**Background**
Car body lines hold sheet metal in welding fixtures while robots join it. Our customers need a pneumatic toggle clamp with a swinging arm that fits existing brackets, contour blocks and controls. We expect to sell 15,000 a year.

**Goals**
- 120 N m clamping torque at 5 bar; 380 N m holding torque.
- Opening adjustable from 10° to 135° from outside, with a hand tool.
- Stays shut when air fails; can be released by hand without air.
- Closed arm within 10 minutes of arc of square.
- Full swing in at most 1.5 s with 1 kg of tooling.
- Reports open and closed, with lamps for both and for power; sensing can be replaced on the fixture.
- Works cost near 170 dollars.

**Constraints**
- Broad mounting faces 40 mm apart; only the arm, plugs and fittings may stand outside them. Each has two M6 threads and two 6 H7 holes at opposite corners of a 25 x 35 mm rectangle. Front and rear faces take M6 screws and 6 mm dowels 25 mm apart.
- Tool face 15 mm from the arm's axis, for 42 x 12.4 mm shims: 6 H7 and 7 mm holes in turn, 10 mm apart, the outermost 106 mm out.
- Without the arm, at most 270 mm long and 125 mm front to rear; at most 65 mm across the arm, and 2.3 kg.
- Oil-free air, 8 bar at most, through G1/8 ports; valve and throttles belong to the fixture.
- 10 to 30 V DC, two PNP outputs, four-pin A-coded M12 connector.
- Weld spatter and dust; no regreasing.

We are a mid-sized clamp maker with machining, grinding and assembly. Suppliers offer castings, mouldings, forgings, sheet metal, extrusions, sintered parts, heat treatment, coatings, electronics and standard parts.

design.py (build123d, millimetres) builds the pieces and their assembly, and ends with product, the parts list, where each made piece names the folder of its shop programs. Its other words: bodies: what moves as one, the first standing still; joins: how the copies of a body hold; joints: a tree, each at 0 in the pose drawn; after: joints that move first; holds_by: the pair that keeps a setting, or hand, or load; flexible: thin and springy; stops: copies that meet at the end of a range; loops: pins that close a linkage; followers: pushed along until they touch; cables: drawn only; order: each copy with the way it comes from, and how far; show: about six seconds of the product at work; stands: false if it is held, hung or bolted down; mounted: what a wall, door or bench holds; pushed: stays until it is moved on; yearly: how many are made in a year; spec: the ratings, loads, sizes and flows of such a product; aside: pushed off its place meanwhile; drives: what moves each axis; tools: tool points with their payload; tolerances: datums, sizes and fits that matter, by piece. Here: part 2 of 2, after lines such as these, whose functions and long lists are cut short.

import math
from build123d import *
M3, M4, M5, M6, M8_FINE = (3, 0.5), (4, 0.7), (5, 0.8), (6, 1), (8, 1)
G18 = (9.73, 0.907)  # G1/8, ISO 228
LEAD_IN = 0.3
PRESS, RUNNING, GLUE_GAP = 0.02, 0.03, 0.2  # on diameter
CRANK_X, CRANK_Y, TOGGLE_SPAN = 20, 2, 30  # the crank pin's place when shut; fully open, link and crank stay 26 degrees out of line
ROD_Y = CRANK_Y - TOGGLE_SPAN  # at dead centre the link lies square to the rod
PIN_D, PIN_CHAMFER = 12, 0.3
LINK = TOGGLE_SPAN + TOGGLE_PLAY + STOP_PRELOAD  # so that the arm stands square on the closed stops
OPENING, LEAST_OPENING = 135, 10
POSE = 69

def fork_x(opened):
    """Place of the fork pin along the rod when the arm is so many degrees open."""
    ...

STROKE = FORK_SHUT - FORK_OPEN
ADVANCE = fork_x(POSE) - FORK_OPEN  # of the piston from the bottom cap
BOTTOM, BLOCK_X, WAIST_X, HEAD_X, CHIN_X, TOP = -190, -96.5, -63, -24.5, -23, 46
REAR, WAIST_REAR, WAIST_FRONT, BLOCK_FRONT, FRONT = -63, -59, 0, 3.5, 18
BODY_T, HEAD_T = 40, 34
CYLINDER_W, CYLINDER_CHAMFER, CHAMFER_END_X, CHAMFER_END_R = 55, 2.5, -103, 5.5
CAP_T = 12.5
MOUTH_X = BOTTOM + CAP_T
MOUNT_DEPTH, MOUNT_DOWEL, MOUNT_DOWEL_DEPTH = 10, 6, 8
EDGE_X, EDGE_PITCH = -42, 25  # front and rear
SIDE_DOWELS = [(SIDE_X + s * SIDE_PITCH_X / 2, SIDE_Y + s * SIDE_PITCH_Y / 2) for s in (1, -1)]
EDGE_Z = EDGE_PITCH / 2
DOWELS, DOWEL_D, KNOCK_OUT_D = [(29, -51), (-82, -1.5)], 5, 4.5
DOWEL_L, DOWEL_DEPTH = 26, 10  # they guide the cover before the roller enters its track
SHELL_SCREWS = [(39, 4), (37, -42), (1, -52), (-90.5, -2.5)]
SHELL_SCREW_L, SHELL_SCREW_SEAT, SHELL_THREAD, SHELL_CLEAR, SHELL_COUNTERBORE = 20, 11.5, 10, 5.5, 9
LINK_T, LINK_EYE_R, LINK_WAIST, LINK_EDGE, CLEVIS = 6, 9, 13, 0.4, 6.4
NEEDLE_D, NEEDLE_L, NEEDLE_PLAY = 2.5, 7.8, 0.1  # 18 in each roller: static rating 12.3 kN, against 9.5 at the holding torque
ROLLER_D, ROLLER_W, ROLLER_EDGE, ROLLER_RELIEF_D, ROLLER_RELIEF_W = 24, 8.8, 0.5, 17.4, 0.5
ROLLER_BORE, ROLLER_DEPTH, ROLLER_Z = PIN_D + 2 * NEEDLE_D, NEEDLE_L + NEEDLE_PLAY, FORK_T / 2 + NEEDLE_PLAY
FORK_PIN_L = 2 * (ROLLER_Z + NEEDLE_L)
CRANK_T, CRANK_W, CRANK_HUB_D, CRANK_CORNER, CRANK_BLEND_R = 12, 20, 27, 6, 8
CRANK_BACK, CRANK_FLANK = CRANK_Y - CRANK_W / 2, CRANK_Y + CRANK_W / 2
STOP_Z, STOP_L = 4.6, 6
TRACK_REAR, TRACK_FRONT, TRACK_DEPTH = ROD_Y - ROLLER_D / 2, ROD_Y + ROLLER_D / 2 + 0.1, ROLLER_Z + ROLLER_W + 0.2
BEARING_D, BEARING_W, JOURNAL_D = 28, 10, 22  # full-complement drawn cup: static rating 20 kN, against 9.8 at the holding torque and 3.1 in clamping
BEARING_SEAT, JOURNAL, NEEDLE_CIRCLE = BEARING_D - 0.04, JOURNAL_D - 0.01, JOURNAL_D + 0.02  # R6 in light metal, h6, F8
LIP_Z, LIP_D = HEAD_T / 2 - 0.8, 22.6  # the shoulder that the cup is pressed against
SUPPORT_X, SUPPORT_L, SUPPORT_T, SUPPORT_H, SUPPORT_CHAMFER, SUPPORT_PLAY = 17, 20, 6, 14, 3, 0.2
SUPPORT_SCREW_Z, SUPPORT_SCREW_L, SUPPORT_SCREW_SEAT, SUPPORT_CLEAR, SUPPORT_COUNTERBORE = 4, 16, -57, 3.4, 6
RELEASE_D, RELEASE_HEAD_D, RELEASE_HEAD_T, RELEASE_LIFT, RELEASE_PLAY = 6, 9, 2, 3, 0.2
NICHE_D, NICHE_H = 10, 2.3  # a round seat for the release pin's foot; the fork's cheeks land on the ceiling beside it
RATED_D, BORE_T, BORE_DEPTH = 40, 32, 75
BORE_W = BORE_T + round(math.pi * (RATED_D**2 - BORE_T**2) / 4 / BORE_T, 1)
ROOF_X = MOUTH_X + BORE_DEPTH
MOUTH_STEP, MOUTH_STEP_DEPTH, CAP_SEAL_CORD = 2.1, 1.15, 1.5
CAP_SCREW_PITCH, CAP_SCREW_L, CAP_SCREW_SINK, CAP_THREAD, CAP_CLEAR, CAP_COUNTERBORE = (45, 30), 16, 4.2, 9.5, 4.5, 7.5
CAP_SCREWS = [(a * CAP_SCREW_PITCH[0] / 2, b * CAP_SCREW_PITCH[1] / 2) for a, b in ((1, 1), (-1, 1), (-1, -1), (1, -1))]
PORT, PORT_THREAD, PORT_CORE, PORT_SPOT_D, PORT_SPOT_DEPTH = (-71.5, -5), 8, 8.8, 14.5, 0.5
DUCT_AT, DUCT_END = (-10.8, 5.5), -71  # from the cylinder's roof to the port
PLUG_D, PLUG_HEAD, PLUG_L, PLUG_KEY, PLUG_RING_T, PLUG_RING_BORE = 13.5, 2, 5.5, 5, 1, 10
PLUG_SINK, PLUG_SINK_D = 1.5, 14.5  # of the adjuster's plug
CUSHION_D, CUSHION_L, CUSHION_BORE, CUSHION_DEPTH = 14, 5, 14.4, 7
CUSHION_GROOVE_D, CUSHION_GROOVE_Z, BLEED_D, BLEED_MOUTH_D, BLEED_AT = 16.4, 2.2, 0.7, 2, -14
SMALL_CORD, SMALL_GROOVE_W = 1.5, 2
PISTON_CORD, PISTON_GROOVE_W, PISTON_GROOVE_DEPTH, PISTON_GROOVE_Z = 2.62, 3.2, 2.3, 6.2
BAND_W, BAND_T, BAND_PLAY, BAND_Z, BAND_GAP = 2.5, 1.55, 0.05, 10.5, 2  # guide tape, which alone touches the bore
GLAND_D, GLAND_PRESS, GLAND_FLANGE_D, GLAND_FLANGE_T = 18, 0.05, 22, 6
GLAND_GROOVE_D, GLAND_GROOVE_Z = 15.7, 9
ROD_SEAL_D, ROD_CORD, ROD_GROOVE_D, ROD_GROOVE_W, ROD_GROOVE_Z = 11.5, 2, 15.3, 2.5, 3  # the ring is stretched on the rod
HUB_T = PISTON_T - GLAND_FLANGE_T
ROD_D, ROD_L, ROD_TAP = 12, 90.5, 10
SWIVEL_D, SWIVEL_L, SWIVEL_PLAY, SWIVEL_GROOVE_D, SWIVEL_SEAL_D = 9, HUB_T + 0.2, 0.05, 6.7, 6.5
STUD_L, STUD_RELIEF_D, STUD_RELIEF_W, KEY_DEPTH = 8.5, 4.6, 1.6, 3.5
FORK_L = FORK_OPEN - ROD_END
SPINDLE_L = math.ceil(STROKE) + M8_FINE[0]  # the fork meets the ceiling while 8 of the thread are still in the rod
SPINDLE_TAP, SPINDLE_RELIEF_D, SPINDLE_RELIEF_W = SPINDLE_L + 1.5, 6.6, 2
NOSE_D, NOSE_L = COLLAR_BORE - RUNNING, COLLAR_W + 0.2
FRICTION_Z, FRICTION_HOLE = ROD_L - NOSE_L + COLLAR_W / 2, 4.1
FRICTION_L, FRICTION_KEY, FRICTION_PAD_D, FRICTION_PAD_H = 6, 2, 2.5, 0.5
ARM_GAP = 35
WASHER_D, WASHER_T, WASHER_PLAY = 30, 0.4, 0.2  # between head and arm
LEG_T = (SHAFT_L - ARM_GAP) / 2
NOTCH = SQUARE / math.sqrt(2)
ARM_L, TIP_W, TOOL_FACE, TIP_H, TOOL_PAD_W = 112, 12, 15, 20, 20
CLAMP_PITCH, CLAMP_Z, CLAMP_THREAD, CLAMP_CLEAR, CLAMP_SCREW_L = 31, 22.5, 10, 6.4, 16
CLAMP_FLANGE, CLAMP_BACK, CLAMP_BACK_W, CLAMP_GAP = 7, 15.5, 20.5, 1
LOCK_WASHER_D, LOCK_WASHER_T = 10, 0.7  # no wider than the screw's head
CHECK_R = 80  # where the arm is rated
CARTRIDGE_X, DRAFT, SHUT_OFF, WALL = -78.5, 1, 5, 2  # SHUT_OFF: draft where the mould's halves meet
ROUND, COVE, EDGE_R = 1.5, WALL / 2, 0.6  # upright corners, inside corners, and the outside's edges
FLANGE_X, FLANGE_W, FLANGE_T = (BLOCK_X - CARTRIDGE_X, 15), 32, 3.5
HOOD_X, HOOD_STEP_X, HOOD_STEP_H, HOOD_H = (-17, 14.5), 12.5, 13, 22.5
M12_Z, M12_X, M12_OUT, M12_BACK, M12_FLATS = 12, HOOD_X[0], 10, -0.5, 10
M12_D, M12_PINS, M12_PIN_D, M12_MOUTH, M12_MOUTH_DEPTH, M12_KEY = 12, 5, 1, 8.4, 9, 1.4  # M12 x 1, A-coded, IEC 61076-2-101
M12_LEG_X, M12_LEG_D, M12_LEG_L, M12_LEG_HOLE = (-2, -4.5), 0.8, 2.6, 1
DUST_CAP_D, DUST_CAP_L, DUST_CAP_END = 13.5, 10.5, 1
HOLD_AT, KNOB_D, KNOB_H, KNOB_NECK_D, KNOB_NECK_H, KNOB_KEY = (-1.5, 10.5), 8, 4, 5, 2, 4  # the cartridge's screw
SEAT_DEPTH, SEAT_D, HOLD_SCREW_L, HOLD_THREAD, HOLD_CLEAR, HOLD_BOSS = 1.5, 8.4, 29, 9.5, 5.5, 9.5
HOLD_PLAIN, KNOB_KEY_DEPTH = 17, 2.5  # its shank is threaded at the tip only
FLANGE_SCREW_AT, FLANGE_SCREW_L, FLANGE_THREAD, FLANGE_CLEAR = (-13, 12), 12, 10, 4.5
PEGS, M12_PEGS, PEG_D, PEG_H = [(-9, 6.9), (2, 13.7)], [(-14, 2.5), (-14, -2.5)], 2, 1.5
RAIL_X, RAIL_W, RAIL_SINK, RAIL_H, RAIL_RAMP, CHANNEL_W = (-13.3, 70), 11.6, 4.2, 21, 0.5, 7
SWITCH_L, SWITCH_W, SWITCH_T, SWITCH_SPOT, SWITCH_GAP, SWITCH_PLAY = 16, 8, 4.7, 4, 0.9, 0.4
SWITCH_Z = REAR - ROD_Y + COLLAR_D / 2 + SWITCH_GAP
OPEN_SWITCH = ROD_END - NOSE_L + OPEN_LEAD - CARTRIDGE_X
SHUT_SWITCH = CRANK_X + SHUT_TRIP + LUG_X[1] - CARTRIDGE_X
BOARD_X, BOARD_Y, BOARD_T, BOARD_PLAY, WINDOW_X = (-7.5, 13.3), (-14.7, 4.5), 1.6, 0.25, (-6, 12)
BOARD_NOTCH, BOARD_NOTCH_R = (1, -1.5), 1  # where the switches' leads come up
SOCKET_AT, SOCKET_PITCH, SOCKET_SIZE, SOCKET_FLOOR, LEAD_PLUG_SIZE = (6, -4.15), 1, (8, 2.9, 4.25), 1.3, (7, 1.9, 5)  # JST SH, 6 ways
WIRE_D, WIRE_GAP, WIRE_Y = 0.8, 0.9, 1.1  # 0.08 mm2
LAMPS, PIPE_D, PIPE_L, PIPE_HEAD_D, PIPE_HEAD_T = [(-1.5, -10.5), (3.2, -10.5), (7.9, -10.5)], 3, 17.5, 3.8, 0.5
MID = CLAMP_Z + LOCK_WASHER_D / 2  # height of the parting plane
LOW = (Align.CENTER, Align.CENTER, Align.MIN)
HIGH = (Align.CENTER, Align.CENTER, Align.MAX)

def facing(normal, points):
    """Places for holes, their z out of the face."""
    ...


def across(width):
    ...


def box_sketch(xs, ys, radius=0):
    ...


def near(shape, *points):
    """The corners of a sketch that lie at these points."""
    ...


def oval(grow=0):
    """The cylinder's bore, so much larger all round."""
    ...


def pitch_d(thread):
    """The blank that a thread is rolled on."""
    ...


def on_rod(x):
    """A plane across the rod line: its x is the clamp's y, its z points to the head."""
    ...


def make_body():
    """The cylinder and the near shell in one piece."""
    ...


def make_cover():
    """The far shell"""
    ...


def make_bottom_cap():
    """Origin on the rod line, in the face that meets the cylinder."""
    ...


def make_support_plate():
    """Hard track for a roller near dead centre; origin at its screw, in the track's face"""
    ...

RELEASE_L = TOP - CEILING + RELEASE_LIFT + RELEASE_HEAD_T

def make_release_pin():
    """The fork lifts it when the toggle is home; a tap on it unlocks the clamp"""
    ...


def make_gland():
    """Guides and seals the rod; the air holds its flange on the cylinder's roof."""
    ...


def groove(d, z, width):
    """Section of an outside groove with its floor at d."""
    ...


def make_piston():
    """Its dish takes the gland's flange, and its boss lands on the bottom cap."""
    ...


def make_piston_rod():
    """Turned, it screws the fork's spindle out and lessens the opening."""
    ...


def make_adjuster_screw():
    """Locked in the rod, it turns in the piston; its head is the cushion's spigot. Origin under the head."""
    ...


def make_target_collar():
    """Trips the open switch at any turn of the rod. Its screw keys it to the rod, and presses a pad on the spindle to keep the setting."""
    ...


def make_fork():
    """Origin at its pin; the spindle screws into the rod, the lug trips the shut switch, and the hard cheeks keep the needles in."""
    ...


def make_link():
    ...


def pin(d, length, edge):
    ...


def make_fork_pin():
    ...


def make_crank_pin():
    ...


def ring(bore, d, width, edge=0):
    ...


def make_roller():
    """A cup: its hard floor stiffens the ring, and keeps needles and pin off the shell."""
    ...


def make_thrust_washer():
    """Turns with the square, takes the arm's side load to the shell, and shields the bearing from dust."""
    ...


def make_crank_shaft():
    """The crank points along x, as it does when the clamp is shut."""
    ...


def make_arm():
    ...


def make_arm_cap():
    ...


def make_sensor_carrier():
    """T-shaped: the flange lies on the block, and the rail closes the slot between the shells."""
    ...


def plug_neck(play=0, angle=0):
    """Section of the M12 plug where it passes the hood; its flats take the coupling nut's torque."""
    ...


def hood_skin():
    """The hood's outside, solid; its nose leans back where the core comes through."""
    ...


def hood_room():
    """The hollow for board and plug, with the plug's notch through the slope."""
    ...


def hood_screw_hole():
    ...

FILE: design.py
def make_sensor_hood():
    """Comes down over the board and the M12 plug, and carries the light pipes."""
    skin, room, hole = hood_skin(), hood_room(), hood_screw_hole()
    with BuildPart() as p:
        add(skin)
        add([room, hole], mode=Mode.SUBTRACT)
        with Locations((*HOLD_AT, HOOD_H)):
            Hole(SEAT_D / 2, SEAT_DEPTH)
        with Locations(*[(*at, HOOD_H) for at in LAMPS]):
            Hole((PIPE_D + GLUE_GAP) / 2, WALL + COVE)
        with Locations(*[(*at, FLANGE_T) for at in PEGS]):
            Cylinder(PEG_D / 2, PEG_H, align=HIGH)
    return p.part


KNOB_TOP = SEAT_DEPTH + KNOB_NECK_H + KNOB_H


def make_cartridge_screw():
    """Its collar bears on the hood, and its head stands clear on a neck, for the fingers. Origin under the collar."""
    with BuildPart() as p:
        Cylinder(KNOB_D / 2, KNOB_TOP, align=LOW)
        chamfer(p.edges().sort_by(Axis.Z)[-1], 2 * LEAD_IN)
        revolve(groove(KNOB_NECK_D, SEAT_DEPTH + KNOB_NECK_H / 2, KNOB_NECK_H), Axis.Z, mode=Mode.SUBTRACT)
        with Locations((0, 0, -HOLD_PLAIN)):
            Cylinder(M5[0] / 2, HOLD_SCREW_L - HOLD_PLAIN, align=HIGH)
        chamfer(p.edges().sort_by(Axis.Z)[0], 0.7 * M5[1])
        Cylinder(pitch_d(M5) / 2, HOLD_PLAIN, align=HIGH)
        with BuildSketch(Plane.XY.offset(KNOB_TOP)):
            RegularPolygon(KNOB_KEY / 2, 6, major_radius=False)
        extrude(amount=-KNOB_KEY_DEPTH, mode=Mode.SUBTRACT)
    return p.part


# Pins 1 to 4 of the M12 plug, as (y, z) from its axis: the key lies between 1 and 2, and seen into the mouth they run counter-clockwise
M12_PIN_AT = [(a * M12_PINS / 2 / math.sqrt(2), b * M12_PINS / 2 / math.sqrt(2)) for a, b in ((-1, 1), (1, 1), (1, -1), (-1, -1))]
PLUG_PADS = [(M12_LEG_X[z < 0], y) for y, z in M12_PIN_AT]  # the upper pins' legs reach over the lower ones


def board_outline():
    with BuildSketch() as s:
        add(box_sketch(BOARD_X, BOARD_Y))
        add(box_sketch((BOARD_NOTCH[0], BOARD_X[1]), (BOARD_NOTCH[1], BOARD_Y[1])), mode=Mode.SUBTRACT)
        fillet(near(s, BOARD_NOTCH), BOARD_NOTCH_R)
    return s.sketch


def make_sensor_board():
    """Three lamps, and a diode against wrong polarity"""
    with BuildPart() as p:
        extrude(board_outline(), BOARD_T, dir=(0, 0, 1))
        with Locations(*PLUG_PADS):
            Hole(M12_LEG_HOLE / 2)
    return p.part


# ---------------------------------------------------------------- bought


def cap_screw(thread, length):
    """ISO 4762."""
    d = thread[0]
    head, key = {3: (5.5, 2.5), 4: (7, 3), 5: (8.5, 4), 6: (10, 5)}[d]
    with BuildPart() as p:
        Cylinder(head / 2, d, align=LOW)
        chamfer(p.edges().sort_by(Axis.Z)[-1], d / 12)
        Cylinder(d / 2, length, align=HIGH)
        chamfer(p.edges().sort_by(Axis.Z)[0], d / 10)
        with BuildSketch(Plane.XY.offset(d)):
            RegularPolygon(key / 2, 6, major_radius=False)
        extrude(amount=-0.55 * d, mode=Mode.SUBTRACT)
    return p.part


def set_screw(thread, length, key):
    """ISO 4026; origin in its top face."""
    with BuildPart() as p:
        Cylinder(thread[0] / 2, length, align=HIGH)
        chamfer(p.edges().sort_by(Axis.Z)[0], thread[0] / 10)
        with BuildSketch():
            RegularPolygon(key / 2, 6, major_radius=False)
        extrude(amount=-0.4 * length, mode=Mode.SUBTRACT)
    return p.part


def make_friction_screw():
    with BuildPart() as p:
        add(set_screw(M4, FRICTION_L, FRICTION_KEY))
        with Locations((0, 0, -FRICTION_L)):
            Cylinder(FRICTION_PAD_D / 2, FRICTION_PAD_H, align=HIGH)
    return p.part


def o_ring(bore, cord):
    with BuildPart() as p:
        Torus((bore + cord) / 2, cord / 2)
    return p.part


def oval_ring(grow, cord, lobed=False):
    """An O-ring or X-ring laid round the oval, its middle so far outside the bore."""
    straight, r = BORE_W - BORE_T, BORE_T / 2 + grow
    with BuildPart() as p:
        for side in (1, -1):
            end = Plane(origin=(side * straight / 2, -side * r, 0), x_dir=(0, 0, 1), z_dir=(side, 0, 0))
            with BuildSketch(end) as s:
                if lobed:
                    RectangleRounded(cord, cord, cord / 5)
                    with PolarLocations(0.65 * cord, 4):
                        Circle(0.3 * cord, mode=Mode.SUBTRACT)
                else:
                    Circle(cord / 2)
            revolve(s.sketch, Axis((side * straight / 2, 0, 0), (0, 0, 1)), 180)
            extrude(s.sketch, -straight, dir=(side, 0, 0))
    return p.part


def make_guide_band():
    """The tape is cut to length and laid in its groove."""
    with BuildPart() as p:
        extrude(oval(-BAND_PLAY), BAND_W / 2 - BAND_PLAY, both=True)
        extrude(oval(-BAND_PLAY - BAND_T), BAND_W, both=True, mode=Mode.SUBTRACT)
        extrude(box_sketch(across(BAND_GAP), (0, BORE_T)), BAND_W, both=True, mode=Mode.SUBTRACT)
    return p.part


def make_plug():
    with BuildPart() as p:
        Cylinder(PLUG_D / 2, PLUG_HEAD, align=LOW)
        chamfer(p.edges().sort_by(Axis.Z)[-1], 2 * LEAD_IN)
        Cylinder(G18[0] / 2, PLUG_L, align=HIGH)
        chamfer(p.edges().sort_by(Axis.Z)[0], 2 * LEAD_IN)
        with BuildSketch(Plane.XY.offset(PLUG_HEAD)):
            RegularPolygon(PLUG_KEY / 2, 6, major_radius=False)
        extrude(amount=-PLUG_KEY, mode=Mode.SUBTRACT)
    return p.part


def make_switch():
    """Origin at the sensing spot, which looks toward -z; its nose points to +x."""
    with BuildPart() as p:
        extrude(box_sketch((SWITCH_SPOT - SWITCH_L, SWITCH_SPOT), across(SWITCH_W)), SWITCH_T)
    return p.part


def make_m12_plug():
    """Angled, for the board, in the cartridge's coordinates; its pegs take the cable's pull and push."""
    mouth = M12_X - M12_OUT
    with BuildPart() as p:
        with Locations(*facing((-1, 0, 0), [(mouth, 0, M12_Z)])):
            Cylinder(M12_D / 2, M12_OUT, align=HIGH)
            chamfer(p.edges().sort_by(Axis.X)[0], 2 * LEAD_IN)
            Hole(M12_MOUTH / 2, M12_MOUTH_DEPTH)
        with Locations(*facing((-1, 0, 0), [(mouth + 3, y, M12_Z + z) for y, z in M12_PIN_AT])):
            Cylinder(M12_PIN_D / 2, M12_MOUTH_DEPTH - 2, align=HIGH)
        with Locations(*facing((-1, 0, 0), [(mouth + 1, 0, M12_Z + (M12_MOUTH - M12_KEY) / 2 + 0.5)])):
            Cylinder(M12_KEY / 2, M12_MOUTH_DEPTH, align=HIGH)
        extrude(plug_neck(), M12_BACK - M12_X, dir=(1, 0, 0))
        with Locations(*[(*at, FLANGE_T) for at in M12_PEGS]):
            Cylinder(PEG_D / 2, PEG_H, align=HIGH)
        with Locations(*[(*at, FLANGE_T) for at in PLUG_PADS]):
            Cylinder(M12_LEG_D / 2, M12_LEG_L, align=HIGH)
    return p.part


def make_dust_cap():
    """It comes off for the fixture's cable; origin on its floor."""
    with BuildPart() as p:
        with Locations((0, 0, -DUST_CAP_END)):
            Cylinder(DUST_CAP_D / 2, DUST_CAP_L, align=LOW)
        chamfer(p.edges().sort_by(Axis.Z)[0], LEAD_IN)
        Cylinder(M12_D / 2, DUST_CAP_L, align=LOW, mode=Mode.SUBTRACT)
    return p.part


def make_lead_plug(tight=0):
    """Its rib lets it in one way only."""
    long, wide, high = LEAD_PLUG_SIZE
    with BuildPart() as p:
        Box(long - tight, wide - tight, high, align=LOW)
        with Locations((long / 2 - SOCKET_PITCH, wide / 2)):
            Box(SOCKET_PITCH / 2, SOCKET_PITCH / 2, high, align=LOW)
    return p.part


def make_lead_socket():
    seat = make_lead_plug(PRESS)
    with BuildPart() as p:
        Box(*SOCKET_SIZE, align=LOW)
        with Locations((0, 0, SOCKET_FLOOR)):
            add(seat, mode=Mode.SUBTRACT)
    return p.part


def make_light_pipe():
    """Origin under its head."""
    with BuildPart() as p:
        Cylinder(PIPE_HEAD_D / 2, PIPE_HEAD_T, align=LOW)
        Cylinder(PIPE_D / 2, PIPE_L, align=HIGH)
        chamfer(p.edges().sort_by(Axis.Z)[0], LEAD_IN)
    return p.part


# ---------------------------------------------------------------- assembly

HOUSING = Pos(0, 0, MID)
FLIP = Rot(X=180)
FORK_X, PISTON_X = fork_x(POSE), MOUTH_X + ADVANCE
CRANK_AT, ARM_AT = HOUSING * Rot(Z=-POSE), HOUSING * Rot(Z=90 - POSE)
CRANK_PIN = (CRANK_AT * Pos(CRANK_X, CRANK_Y)).position
FORK_AT = HOUSING * Pos(FORK_X, ROD_Y)
LINK_ANGLE = math.degrees(math.atan2(CRANK_PIN.Y - ROD_Y, CRANK_PIN.X - FORK_X))
CARTRIDGE = HOUSING * Plane(origin=(CARTRIDGE_X, REAR, 0), x_dir=(1, 0, 0), z_dir=(0, -1, 0)).location
SIDES = (Location(), FLIP)  # the body's side of the parting plane, and the cover's


def in_line(x):
    return HOUSING * on_rod(x).location


CAP_AT, ROD_AT = in_line(MOUTH_X), in_line(PISTON_X + HUB_T)
PLUGS = [CAP_AT * Pos(0, BODY_T / 2, -CAP_T / 2) * Rot(X=-90), CAP_AT * Pos(0, 0, PLUG_SINK - CAP_T) * FLIP]
CLAMP_SCREWS = [ARM_AT * Pos(a * CLAMP_PITCH / 2, CLAMP_FLANGE, b * CLAMP_Z) * Rot(X=-90) for b in (1, -1) for a in (-1, 1)]

if __name__ == "__main__":
    support_plate, roller, thrust_washer, arm_cap = make_support_plate(), make_roller(), make_thrust_washer(), make_arm_cap()
    bearing = ring(NEEDLE_CIRCLE, BEARING_D, BEARING_W, LEAD_IN)
    needles = ring(PIN_D, ROLLER_BORE, NEEDLE_L)
    dowel, plug, switch, pipe, stop = pin(DOWEL_D, DOWEL_L, 0.5), make_plug(), make_switch(), make_light_pipe(), set_screw(M6, STOP_L, 3)
    plug_ring, lock_washer = ring(PLUG_RING_BORE, PLUG_D, PLUG_RING_T), ring(CLAMP_CLEAR, LOCK_WASHER_D, LOCK_WASHER_T)
    shell_screw, bottom_screw = cap_screw(M5, SHELL_SCREW_L), cap_screw(M4, CAP_SCREW_L)
    support_screw, clamp_screw = cap_screw(M3, SUPPORT_SCREW_L), cap_screw(M6, CLAMP_SCREW_L)
    gland_at, screw_at = in_line(ROOF_X - GLAND_FLANGE_T), in_line(PISTON_X + HUB_T - SWIVEL_L)
    assembly = Compound(children=[
        HOUSING * make_body(),  # Body-1
        HOUSING * make_cover(),  # Cover-1
        *[HOUSING * Pos(*at, DOWEL_DEPTH - DOWEL_L) * dowel for at in DOWELS],  # Dowel
        *[HOUSING * Pos(*at, -SHELL_SCREW_SEAT) * FLIP * shell_screw for at in SHELL_SCREWS],  # Shell screw
        *[HOUSING * side * Pos(0, 0, LIP_Z - BEARING_W) * bearing for side in SIDES],  # Needle bearing
        *[HOUSING * Pos(SUPPORT_X, TRACK_REAR, s * SUPPORT_SCREW_Z) * Rot(Y=90 - 90 * s) * support_plate for s in (1, -1)],  # Support plate
        *[HOUSING * Pos(SUPPORT_X, SUPPORT_SCREW_SEAT, s * SUPPORT_SCREW_Z) * Rot(X=90) * support_screw for s in (1, -1)],  # Support screw
        *[HOUSING * Pos(CRANK_X, CRANK_FLANK + STOP_L, s * STOP_Z) * Rot(X=-90) * stop for s in (1, -1)],  # Closed stop
        in_line(TOP + RELEASE_HEAD_T - RELEASE_L) * make_release_pin(),  # Release pin-1
        gland_at * make_gland(),  # Gland-1
        gland_at * Pos(0, 0, ROD_GROOVE_Z) * o_ring(ROD_SEAL_D, ROD_CORD),  # Rod seal-1
        gland_at * Pos(0, 0, GLAND_GROOVE_Z) * o_ring(GLAND_D - 2 * SMALL_CORD, SMALL_CORD),  # Gland seal-1
        CAP_AT * make_bottom_cap(),  # Bottom cap-1
        CAP_AT * Pos(0, 0, MOUTH_STEP_DEPTH / 2) * oval_ring(MOUTH_STEP - CAP_SEAL_CORD / 2, CAP_SEAL_CORD),  # Cap seal-1
        CAP_AT * Pos(0, 0, -CUSHION_GROOVE_Z) * o_ring(CUSHION_D, SMALL_CORD),  # Cushion seal-1
        *[CAP_AT * Pos(*at, CAP_SCREW_SINK - CAP_T) * FLIP * bottom_screw for at in CAP_SCREWS],  # Cap screw
        *[at * plug_ring for at in PLUGS],  # Plug ring
        *[at * Pos(0, 0, PLUG_RING_T) * plug for at in PLUGS],  # Plug
        in_line(PISTON_X) * make_piston(),  # Piston-1
        in_line(PISTON_X + PISTON_GROOVE_Z) * oval_ring(-PISTON_GROOVE_DEPTH / 2, PISTON_CORD, lobed=True),  # Piston seal-1
        in_line(PISTON_X + BAND_Z) * make_guide_band(),  # Guide band-1
        ROD_AT * make_piston_rod(),  # Piston rod-1
        screw_at * make_adjuster_screw(),  # Adjuster screw-1
        screw_at * Pos(0, 0, SWIVEL_L / 2) * o_ring(SWIVEL_SEAL_D, SMALL_CORD),  # Swivel seal-1
        ROD_AT * Pos(0, 0, ROD_L - NOSE_L) * make_target_collar(),  # Target collar-1
        ROD_AT * Pos(0, -M8_FINE[0] / 2 - FRICTION_PAD_H - FRICTION_L, FRICTION_Z) * Rot(X=90) * make_friction_screw(),  # Friction screw-1
        FORK_AT * make_fork(),  # Fork-1
        FORK_AT * Pos(0, 0, -FORK_PIN_L / 2) * make_fork_pin(),  # Fork pin-1
        *[FORK_AT * side * Pos(0, 0, ROLLER_Z + NEEDLE_PLAY / 2) * needles for side in SIDES],  # Needle set
        *[FORK_AT * side * Pos(0, 0, ROLLER_Z) * roller for side in SIDES],  # Roller
        FORK_AT * Rot(Z=LINK_ANGLE) * make_link(),  # Link-1
        CRANK_AT * make_crank_shaft(),  # Crank shaft-1
        CRANK_AT * Pos(CRANK_X, CRANK_Y, -CRANK_T / 2) * make_crank_pin(),  # Crank pin-1
        *[CRANK_AT * side * Pos(0, 0, (HEAD_T + ARM_GAP) / 4 - WASHER_T / 2) * thrust_washer for side in SIDES],  # Thrust washer
        ARM_AT * make_arm(),  # Arm-1
        *[ARM_AT * Pos(0, 0, s * (ARM_GAP + LEG_T) / 2) * arm_cap for s in (1, -1)],  # Arm cap
        *[at * lock_washer for at in CLAMP_SCREWS],  # Conical washer
        *[at * Pos(0, 0, LOCK_WASHER_T) * clamp_screw for at in CLAMP_SCREWS],  # Arm screw
        CARTRIDGE * make_sensor_carrier(),  # Sensor carrier-1
        CARTRIDGE * Pos(0, 0, FLANGE_T - BOARD_T) * make_sensor_board(),  # Sensor board-1
        CARTRIDGE * Pos(OPEN_SWITCH, 0, SWITCH_Z) * Rot(Z=180) * switch,  # Inductive switch-1
        CARTRIDGE * Pos(SHUT_SWITCH, 0, SWITCH_Z) * switch,  # Inductive switch-2
        CARTRIDGE * make_sensor_hood(),  # Sensor hood-1
        CARTRIDGE * make_m12_plug(),  # M12 plug-1
        CARTRIDGE * Pos(M12_X - M12_OUT, 0, M12_Z) * Rot(Y=90) * make_dust_cap(),  # Dust cap-1
        CARTRIDGE * Pos(*SOCKET_AT, FLANGE_T) * make_lead_socket(),  # Lead socket-1
        CARTRIDGE * Pos(*SOCKET_AT, FLANGE_T + SOCKET_FLOOR) * make_lead_plug(),  # Lead plug-1
        *[CARTRIDGE * Pos(*at, HOOD_H) * pipe for at in LAMPS],  # Light pipe
        CARTRIDGE * Pos(*HOLD_AT, HOOD_H - SEAT_DEPTH) * make_cartridge_screw(),  # Cartridge screw-1
        CARTRIDGE * Pos(*FLANGE_SCREW_AT, FLANGE_T) * cap_screw(M4, FLANGE_SCREW_L),  # Flange screw-1
    ])

X, Y, Z = Vector(1, 0, 0), Vector(0, 1, 0), Vector(0, 0, 1)
TO_WORK = Vector(0, 1, 0).rotate(Axis.Z, 90 - POSE)  # the way the tool face looks
RATED_BAR, MOST_BAR, HOLDING = 5, 8, 380  # greased, 120 N m takes 400 to 500 N to shut or open; 5 bar gives 628 and 571
PISTON_AREA = math.pi * RATED_D**2 / 4
TO_OPEN, TO_SHUT = -ADVANCE, STROKE - ADVANCE
TAKE_UP = math.degrees((LINK - TOGGLE_SPAN) / CRANK_X)  # the end of the swing, which goes into the play and the preload
LEAST_SETTING = -360 * STROKE / M8_FINE[1]  # of the adjuster: past the scale's last tick the arm shuts, and the ceiling stops the key
FORK_LAID = 35  # the fork is laid in so far ahead of its place
FORK_BACK = {name: -25 * X for name in ("Fork-1", "Target collar-1")}  # and pushed back while roller and crank go in
GROUND_TO, MILLED_TO, TOOL_FACE_TO = 0.01, 0.02, 0.1  # either way; shut, the arm stands within 10 minutes of square


def made(folder, material, finish):
    return {"folder": folder, "material": material, "finish": finish}


def bought(name, material, finish, grams):
    return {"bought": name, "material": material, "finish": finish, "grams": grams}


def thread(size, male, start, end):
    return {"male": male, "d": size[0], "pitch": size[1], "from": start, "to": end}


def copies(name, count):
    return [f"{name}-{k + 1}" for k in range(count)]


def put(names, way=None, travel=None):
    names = [names] if isinstance(names, str) else names
    return {"put": names, "from": way, "travel": travel} if way else {"put": names}


def shell_limits(side):
    """The support plate's seat and the mounting dowels, from the parting face, the bearing's seat and a dowel of the shells."""
    dowels = [(*at, side * (BODY_T - MOUNT_DOWEL_DEPTH) / 2) for at in SIDE_DOWELS]
    dowels += [(EDGE_X, y, side * EDGE_Z) for y in (WAIST_FRONT - MOUNT_DOWEL_DEPTH / 2, WAIST_REAR + MOUNT_DOWEL_DEPTH / 2)]
    return {"datums": [(EDGE_X, TRACK_FRONT / 2, 0), (0, 0, side * (LIP_Z - BEARING_W / 2)), (*DOWELS[1], side * DOWEL_DEPTH / 2)],
            "features": [{"at": (SUPPORT_X, TRACK_REAR - SUPPORT_T, side * (ROLLER_Z + ROLLER_W / 2)), "place": MILLED_TO},
                         *({"at": at, "size": "H7", "position": 2 * MILLED_TO} for at in dowels)]}


def lead(colour, *way):
    """A wire in the cartridge, through points and directions in its coordinates."""
    turn = Location((0, 0, 0), CARTRIDGE.orientation)
    return {"d": WIRE_D, "finish": colour + " plastic", "through": [["frame", (CARTRIDGE * Pos(at)).position, (turn * Pos(to)).position] for at, to in way]}


def switch_leads():
    """Output, minus and plus of each switch: potted in the rail's channel, up through the window, and over into their plug."""
    open_tail, shut_tail = OPEN_SWITCH + SWITCH_L - SWITCH_SPOT, SHUT_SWITCH - SWITCH_L + SWITCH_SPOT
    middle, top, bow, leads = -RAIL_H / 2, FLANGE_T + SOCKET_FLOOR + LEAD_PLUG_SIZE[2], (WIRE_Y - SOCKET_AT[1]) / 2, []
    for k, colour in enumerate(("black", "blue", "brown")):
        level = SWITCH_Z + SWITCH_T - WIRE_D / 2 - k * WIRE_GAP
        below = {-1: (((open_tail, WIRE_Y, level), X), ((open_tail + 4 * WIRE_D + k * WIRE_GAP, WIRE_Y, middle - WALL), Z)),
                 1: (((shut_tail, -WIRE_Y, level), -X), ((FLANGE_X[1] + WALL, -WIRE_Y, middle - WALL + k * WIRE_GAP), -X))}
        for side, way in below.items():
            x = SOCKET_AT[0] + side * (2.5 - k) * SOCKET_PITCH
            leads.append(lead(colour, *way, ((x, WIRE_Y, 0), Z), ((x, WIRE_Y, top), Z), ((x, WIRE_Y - bow, top + bow), -Y), ((x, SOCKET_AT[1], top), -Z)))
    return leads


product = {
    "name": "Pneumatic toggle clamp, size 40",
    "yearly": 15000,  # a catalogue clamp, of which one car body line takes hundreds to thousands
    "pieces": {
        "Body": made("body", "aluminium 7075-T6", "aluminium"),
        "Cover": made("cover", "aluminium 7075-T6", "aluminium"),
        "Bottom cap": made("bottom_cap", "aluminium 6061-T6", "aluminium"),
        "Support plate": made("support_plate", "alloy steel 42CrMo4", "steel"),
        "Release pin": made("release_pin", "steel C45", "blackened steel"),
        "Thrust washer": made("thrust_washer", "phosphor bronze", "bronze"),
        "Gland": made("gland", "phosphor bronze", "bronze"),
        "Piston": made("piston", "aluminium 6061-T6", "dark grey anodised aluminium"),
        "Piston rod": {**made("piston_rod", "alloy steel 42CrMo4", "chrome"), "threads": [thread(M8_FINE, False, (0, 0, ROD_L), (0, 0, ROD_L - SPINDLE_TAP)), thread(M6, False, (0, 0, 0), (0, 0, ROD_TAP))]},
        "Adjuster screw": {**made("adjuster_screw", "alloy steel 42CrMo4", "blackened steel"), "threads": [thread(M6, True, (0, 0, SWIVEL_L + STUD_L), (0, 0, SWIVEL_L + STUD_RELIEF_W))]},
        "Target collar": made("target_collar", "steel C45", "blackened steel"),
        "Fork": {**made("fork", "case-hardening steel 16MnCr5", "steel"), "threads": [thread(M8_FINE, True, (-FORK_L - SPINDLE_L, 0, 0), (-FORK_L - SPINDLE_RELIEF_W, 0, 0))]},
        "Fork pin": made("fork_pin", "bearing steel 100Cr6", "steel"),
        "Roller": made("roller", "bearing steel 100Cr6", "steel"),
        "Link": made("link", "case-hardening steel 16MnCr5", "steel"),
        "Crank pin": made("crank_pin", "bearing steel 100Cr6", "steel"),
        "Crank shaft": made("crank_shaft", "case-hardening steel 16MnCr5", "blackened steel"),
        "Arm": made("arm", "alloy steel 42CrMo4", "blackened steel"),
        "Arm cap": made("arm_cap", "alloy steel 42CrMo4", "blackened steel"),
        "Sensor carrier": made("sensor_carrier", "PBT-GF30", "black plastic"),
        "Sensor hood": made("sensor_hood", "PBT-GF30", "black plastic"),
        "Sensor board": made("sensor_board", "FR4", "green"),

        "Cartridge screw": {**made("cartridge_screw", "stainless steel 304", "stainless steel"), "threads": [thread(M5, True, (0, 0, -HOLD_SCREW_L), (0, 0, -HOLD_PLAIN))]},  # goes in with thread lock
        "Dowel": {"bought": f"ISO2338 {DOWEL_D}x{DOWEL_L}"},
        "Shell screw": {"bought": f"ISO4762 M5x{SHELL_SCREW_L}"},  # this and the next five go in with thread lock
        "Support screw": {"bought": f"ISO4762 M3x{SUPPORT_SCREW_L}"},
        "Cap screw": {"bought": f"ISO4762 M4x{CAP_SCREW_L}"},
        "Flange screw": {"bought": f"ISO4762 M4x{FLANGE_SCREW_L}", "finish": "blackened steel"},
        "Closed stop": {"bought": f"ISO4026 M6x{STOP_L}"},  # 45H
        "Friction screw": {**bought(f"set screw M4 x {FRICTION_L} with polyamide pad", "bolt steel 23MnB4", "blackened steel", 0.5), "threads": [thread(M4, True, (0, 0, 0), (0, 0, -FRICTION_L))]},  # until the key takes 0.5 N m
        "Arm screw": {"bought": f"ISO4762 M6x{CLAMP_SCREW_L}", "finish": "blackened steel"},  # grade 12.9, 8.7 N m
        "Conical washer": bought("conical spring washer 6.4 x 10 x 0.7", "spring steel", "blackened steel", 0.3),
        "Needle bearing": bought("full-complement drawn cup needle bearing HN2210, 22 x 28 x 10, greased", "bearing steel 100Cr6", "steel", 15),
        "Needle set": bought("needle rollers DIN 5402 2.5 x 7.8, set of 18", "bearing steel 100Cr6", "steel", 5.4),
        "Plug": {**bought("screw plug G1/8 with collar and hexagon socket", "brass C360", "nickel", 5), "threads": [thread(G18, True, (0, 0, 0), (0, 0, -PLUG_L))]},
        "Plug ring": bought("sealing ring 10 x 13.5 x 1", "PA6", "#4a3a2c plastic", 0.1),
        "Rod seal": {"bought": f"ORING {ROD_SEAL_D}x{ROD_CORD}", "material": "rubber NBR"},
        "Gland seal": {"bought": "ORING 15x1.5", "material": "rubber NBR"},
        "Cushion seal": {"bought": "ORING 14x1.5", "material": "rubber NBR"},
        "Swivel seal": {"bought": "ORING 6.5x1.5", "material": "rubber NBR"},
        "Piston seal": bought("X-ring NBR 34.59 x 2.62, laid in an oval groove", "rubber NBR", "black rubber", 0.8),
        "Guide band": {**bought("piston guide tape 2.5 x 1.55, filled PTFE", "PTFE", "#5a4632 plastic", 1), "flexible": True},
        "Cap seal": bought("O-ring NBR 42 x 1.5, laid in an oval groove", "rubber NBR", "black rubber", 0.3),
        "Inductive switch": bought("inductive proximity sensor 16 x 8 x 4.7, flush, 2 mm, PNP normally open, short-circuit proof, 9 to 30 V 100 mA", "PBT-GF30", "#d8a520 plastic", 2),
        "M12 plug": bought("M12 connector for circuit boards, angled, male, A-coded, 4 pins, 30 V 2 A", "brass C360", "nickel", 8),
        "Dust cap": bought("protective cap for M12 plugs", "LDPE", "clear", 0.4),
        "Lead socket": bought("JST SH socket BM06B-SRSS-TB, 6 ways, keyed, 50 V 1 A", "PA6", "white plastic", 0.1),
        "Lead plug": bought("JST SH plug SHR-06V-S with crimp contacts, 6 ways, keyed, 50 V 1 A", "PBT-GF30", "white plastic", 0.1),
        "Light pipe": bought("light pipe with head, 3 x 17.5", "PC", "clear", 0.15),
    },
    "bodies": {
        "frame": ["Body-1"],
        "piston": ["Piston-1", "Piston seal-1", "Guide band-1"],
        "rod": ["Piston rod-1", "Adjuster screw-1", "Swivel seal-1", "Target collar-1", "Friction screw-1"],
        "fork": ["Fork-1", "Fork pin-1"],
        "near roller": ["Roller-1", "Needle set-1"],
        "far roller": ["Roller-2", "Needle set-2"],
        "link": ["Link-1"],
        "arm": ["Crank shaft-1", "Crank pin-1", *copies("Thrust washer", 2), "Arm-1", *copies("Arm cap", 2), *copies("Conical washer", 4), *copies("Arm screw", 4)],
        "release pin": ["Release pin-1"],
    },
    "joins": [
        *[[dowel, "Body-1", "press"] for dowel in copies("Dowel", 2)],
        ["Needle bearing-1", "Body-1", "press"],
        ["Needle bearing-2", "Cover-1", "press"],
        ["Gland-1", "Body-1", "press"],
        ["Adjuster screw-1", "Piston rod-1", "glue"],  # thread lock
        ["Crank pin-1", "Crank shaft-1", "press"],
        ["M12 plug-1", "Sensor board-1", "solder"],
        ["M12 plug-1", "Sensor hood-1", "glue"],  # seals the notch
        ["Dust cap-1", "M12 plug-1", "press"],
        ["Lead socket-1", "Sensor board-1", "solder"],
        ["Lead plug-1", "Lead socket-1", "press"],
        *[[pipe, "Sensor hood-1", "glue"] for pipe in copies("Light pipe", 3)],
        *[[switch, "Sensor carrier-1", "glue"] for switch in copies("Inductive switch", 2)],  # potted
        ["Sensor hood-1", "Sensor carrier-1", "glue"],
    ],
    "joints": [
        {"name": "stroke", "type": "slide", "on": "frame", "moves": "piston", "at": in_line(PISTON_X).position, "axis": X, "range": [TO_OPEN, TO_SHUT]},
        # turned by a 5 mm key while the clamp is open, steplessly; the friction screw keeps the setting and takes the thread's play
        {"name": "adjuster", "type": "hinge", "on": "piston", "moves": "rod", "at": in_line(PISTON_X).position, "axis": X, "range": [LEAST_SETTING, 0], "after": {"stroke": TO_OPEN}, "holds_by": ["Friction screw-1", "Fork-1"]},
        {"name": "rod thread", "type": "screw", "on": "rod", "moves": "fork", "at": FORK_AT.position, "axis": X, "pitch": M8_FINE[1]},
        {"name": "fork pin", "type": "hinge", "on": "fork", "moves": "link", "at": FORK_AT.position, "axis": Z},
        {"name": "arm", "type": "hinge", "on": "frame", "moves": "arm", "at": HOUSING.position, "axis": Z, "range": [POSE - OPENING, POSE + TAKE_UP]},
        {"name": "near roller", "type": "hinge", "on": "fork", "moves": "near roller", "at": FORK_AT.position + Z * (ROLLER_Z + NEEDLE_L / 2), "axis": Z},
        {"name": "far roller", "type": "hinge", "on": "fork", "moves": "far roller", "at": FORK_AT.position - Z * (ROLLER_Z + NEEDLE_L / 2), "axis": Z},
        {"name": "release", "type": "slide", "on": "frame", "moves": "release pin", "at": in_line(TOP).position, "axis": X, "range": [0, RELEASE_LIFT + NICHE_H - RELEASE_HEAD_T]},
    ],
    "loops": [{"between": ["link", "arm"], "at": CRANK_PIN, "axis": Z}],
    "followers": [{"joint": "release", "between": ["Release pin-1", "Fork-1"], "pushed": True}],
    "stops": [
        {"joint": "stroke", "at": TO_OPEN, "between": ["Piston-1", "Bottom cap-1"]},
        {"joint": "stroke", "at": TO_SHUT, "between": ["Fork-1", "Body-1"]},
        {"joint": "rod thread", "at": 0, "between": ["Piston rod-1", "Fork-1"]},
        {"joint": "arm", "at": POSE, "between": ["Crank shaft-1", "Closed stop-1"]},
    ],
    "drives": [{"joint": "stroke", "by": ["Body-1", "Piston-1"], "rated": round(PISTON_AREA * RATED_BAR / 10), "peak": round(PISTON_AREA * MOST_BAR / 10), "speed": 60}],  # opening has 9% less, for the rod
    "tools": [{"on": "Arm-1", "at": (ARM_AT * Pos(CHECK_R, -TOOL_FACE)).position, "payload_kg": 1}],
    # Air, 5 bar and 8 at most, drives the piston; its valve, throttles and stop circuit belong to the fixture.
    # 24 V, 32 mA comes from the fixture's PLC on pins 1 and 3 of the M12 plug, and passes the board's diode.
    # Each switch has three leads to the keyed plug on the board; the open switch answers on pin 2, the shut switch on pin 4.
    "cables": switch_leads(),
    # Greased for life: lithium-complex grease NLGI 2 with MoS2 (friction 0.1) in the link's eyes, the tracks, the adjuster's thread and
    # the thrust washers, and packed into bearings and rollers; pneumatic grease on bore, rod and seals.
    # The body lies with its parting face up, and the toggle is stacked in it from above.
    "order": [
        put("Body-1"),
        put("Needle bearing-1", -Z, 30),
        put(copies("Dowel", 2), -Z, 35),
        put("Support plate-1", -Z, 40),
        put("Support screw-1", -Y, 30),
        {"group": "gland", "steps": [put("Gland-1"), put("Rod seal-1", -X, 8), put("Gland seal-1", X, 8)]},
        put("@gland", -X, 80),
        {"group": "fork", "steps": [put("Fork-1"), put("Target collar-1", -X, SPINDLE_L)]},
        {"put": ["@fork"], "path": [FORK_LAID * X, -35 * Z]},
        # a roller's needles are set in with grease, and arch against each other
        {"group": "near roller", "steps": [put("Roller-1"), put("Needle set-1", -Z, 10)]},
        {**put("@near roller", -Z, 40), "aside": FORK_BACK},
        {"group": "crank", "steps": [put("Crank shaft-1"), put("Link-1", -Y, 25), put("Crank pin-1", Z, 35)]},
        {**put("@crank", -Z, 50), "aside": FORK_BACK},
        put("Fork pin-1", -Z, 35),
        {"group": "far roller", "steps": [put("Roller-2"), put("Needle set-2", Z, 10)]},
        put("@far roller", -Z, 15),
        {"group": "piston", "steps": [
            put("Adjuster screw-1"), put("Swivel seal-1", X, 18), put("Piston-1", X, 20), put("Piston seal-1", X, 12), put("Guide band-1", X, 8), put("Piston rod-1", X, 15)]},
        put("@piston", -X, 125),  # the rod is screwed on the spindle by its socket, through the collar
        put("Friction screw-1", -Z, 15),
        put("Release pin-1", -Z, 35),
        {"group": "hood", "steps": [put("Sensor hood-1"), put(copies("Light pipe", 3), -Y, 22)]},
        {"group": "board", "steps": [put("Sensor board-1"), put("Lead socket-1", -Y, 10), put("M12 plug-1", -Y, 10)]},
        {"group": "cartridge", "steps": [
            put("Sensor carrier-1"), put(copies("Inductive switch", 2), Y, 15), put("@board", -Y, 10), put("Lead plug-1", -Y, 10), put("@hood", -Y, 20)]},
        put("@cartridge", -Z, 40),  # in service it swings out from under the head's lip, with the clamp open
        put(["Cartridge screw-1", "Flange screw-1"], -Y, 35),
        {"group": "cover", "steps": [put("Cover-1"), put("Needle bearing-2", Z, 30), put("Support plate-2", Z, 20), put("Support screw-2", -Y, 30)]},
        put("@cover", -Z, 35),
        put(copies("Shell screw", 4), -Z, 35),
        put(copies("Closed stop", 2), Y, 10),  # each is tightened to 1 N m with the toggle at dead centre
        {"group": "bottom", "steps": [
            put("Bottom cap-1"), put("Cushion seal-1", X, 10), put("Cap seal-1", X, 8),
            put("Plug ring-1", Z, 8), put("Plug-1", Z, 10), put("Plug ring-2", -X, 8), put("Plug-2", -X, 10)]},
        put("@bottom", -X, 15),
        put(copies("Cap screw", 4), -X, 25),
        put("Dust cap-1", -X, 12),
        put("Thrust washer-1", Z, 12),
        put("Thrust washer-2", -Z, 12),
        put("Arm-1", -TO_WORK, 90),
        put(copies("Arm cap", 2), TO_WORK, 25),
        put(copies("Conical washer", 4), TO_WORK, 20),
        put(copies("Arm screw", 4), TO_WORK, 30),
    ],
    "show": [
        {"move": {"stroke": TO_OPEN, "adjuster": 0}, "seconds": 0.8},
        {"move": {"stroke": TO_SHUT - RELEASE_LIFT, "adjuster": 0}, "seconds": 1.2},
        {"move": {"stroke": TO_SHUT, "adjuster": 0}, "seconds": 1, "steady": True},
        {"light": True, "seconds": 1},
        {"move": {"stroke": TO_OPEN, "adjuster": 0}, "seconds": 1.6},
        {"move": {"stroke": 0, "adjuster": 0}, "seconds": 0.8},
    ],
    "tolerances": {
        "Body": shell_limits(1),
        "Cover": shell_limits(-1),
        "Support plate": {"datums": [(0, -SUPPORT_T, SUPPORT_H / 2)], "features": [{"at": (0, 0, SUPPORT_H / 2), "place": GROUND_TO}]},
        "Link": {"datums": [(LINK / 2, 0, -LINK_T / 2), (0, 0, 0)], "features": [{"at": (LINK, 0, 0), "size": "H6", "position": 2 * GROUND_TO}]},
        "Crank shaft": {"datums": [(JOURNAL / 2, 0, LIP_Z - BEARING_W / 2), (NOTCH / 2, NOTCH / 2, CLAMP_Z)],
                        "features": [{"at": (CRANK_X, CRANK_Y, s * STOP_Z), "size": "H6", "position": 2 * MILLED_TO} for s in (1, -1)]},
        "Arm": {"datums": [(s * NOTCH / 2, -NOTCH / 2, CLAMP_Z) for s in (1, -1)], "features": [{"at": (CHECK_R, -TOOL_FACE, TIP_W / 3), "place": TOOL_FACE_TO}]},
    },
    "stands": False,
    "mounted": ["Body-1"],
    "spec": {
        "grams": 2000,
        "volts": 24,
        "mates": [["Body-1", "G1/8"], ["Bottom cap-1", "G1/8"], ["Body-1", "M6"], ["Cover-1", "M6"]],
        "loads": [{"joint": "arm", "newton_metres": HOLDING}, {"in": "Body-1", "bar": MOST_BAR}],
        "work": [{"drive": "stroke", "by": "fluid", "out": "arm", "travel": OPENING, "rated": round(PISTON_AREA * RATED_BAR / 10)}],
        "flows": [
            {"of": "air", "bar": MOST_BAR, "in": (CAP_AT * Pos(2 - CYLINDER_W / 2, 0, -CAP_T / 2)).position, "out": in_line(MOUTH_X + ADVANCE / 2).position, "bore": 3},
            {"of": "air", "bar": MOST_BAR, "in": (HOUSING * Pos(*PORT, BODY_T / 2 - 2)).position, "out": (HOUSING * Pos(ROOF_X - 5, *DUCT_AT)).position, "bore": 3},
        ],
    },
}
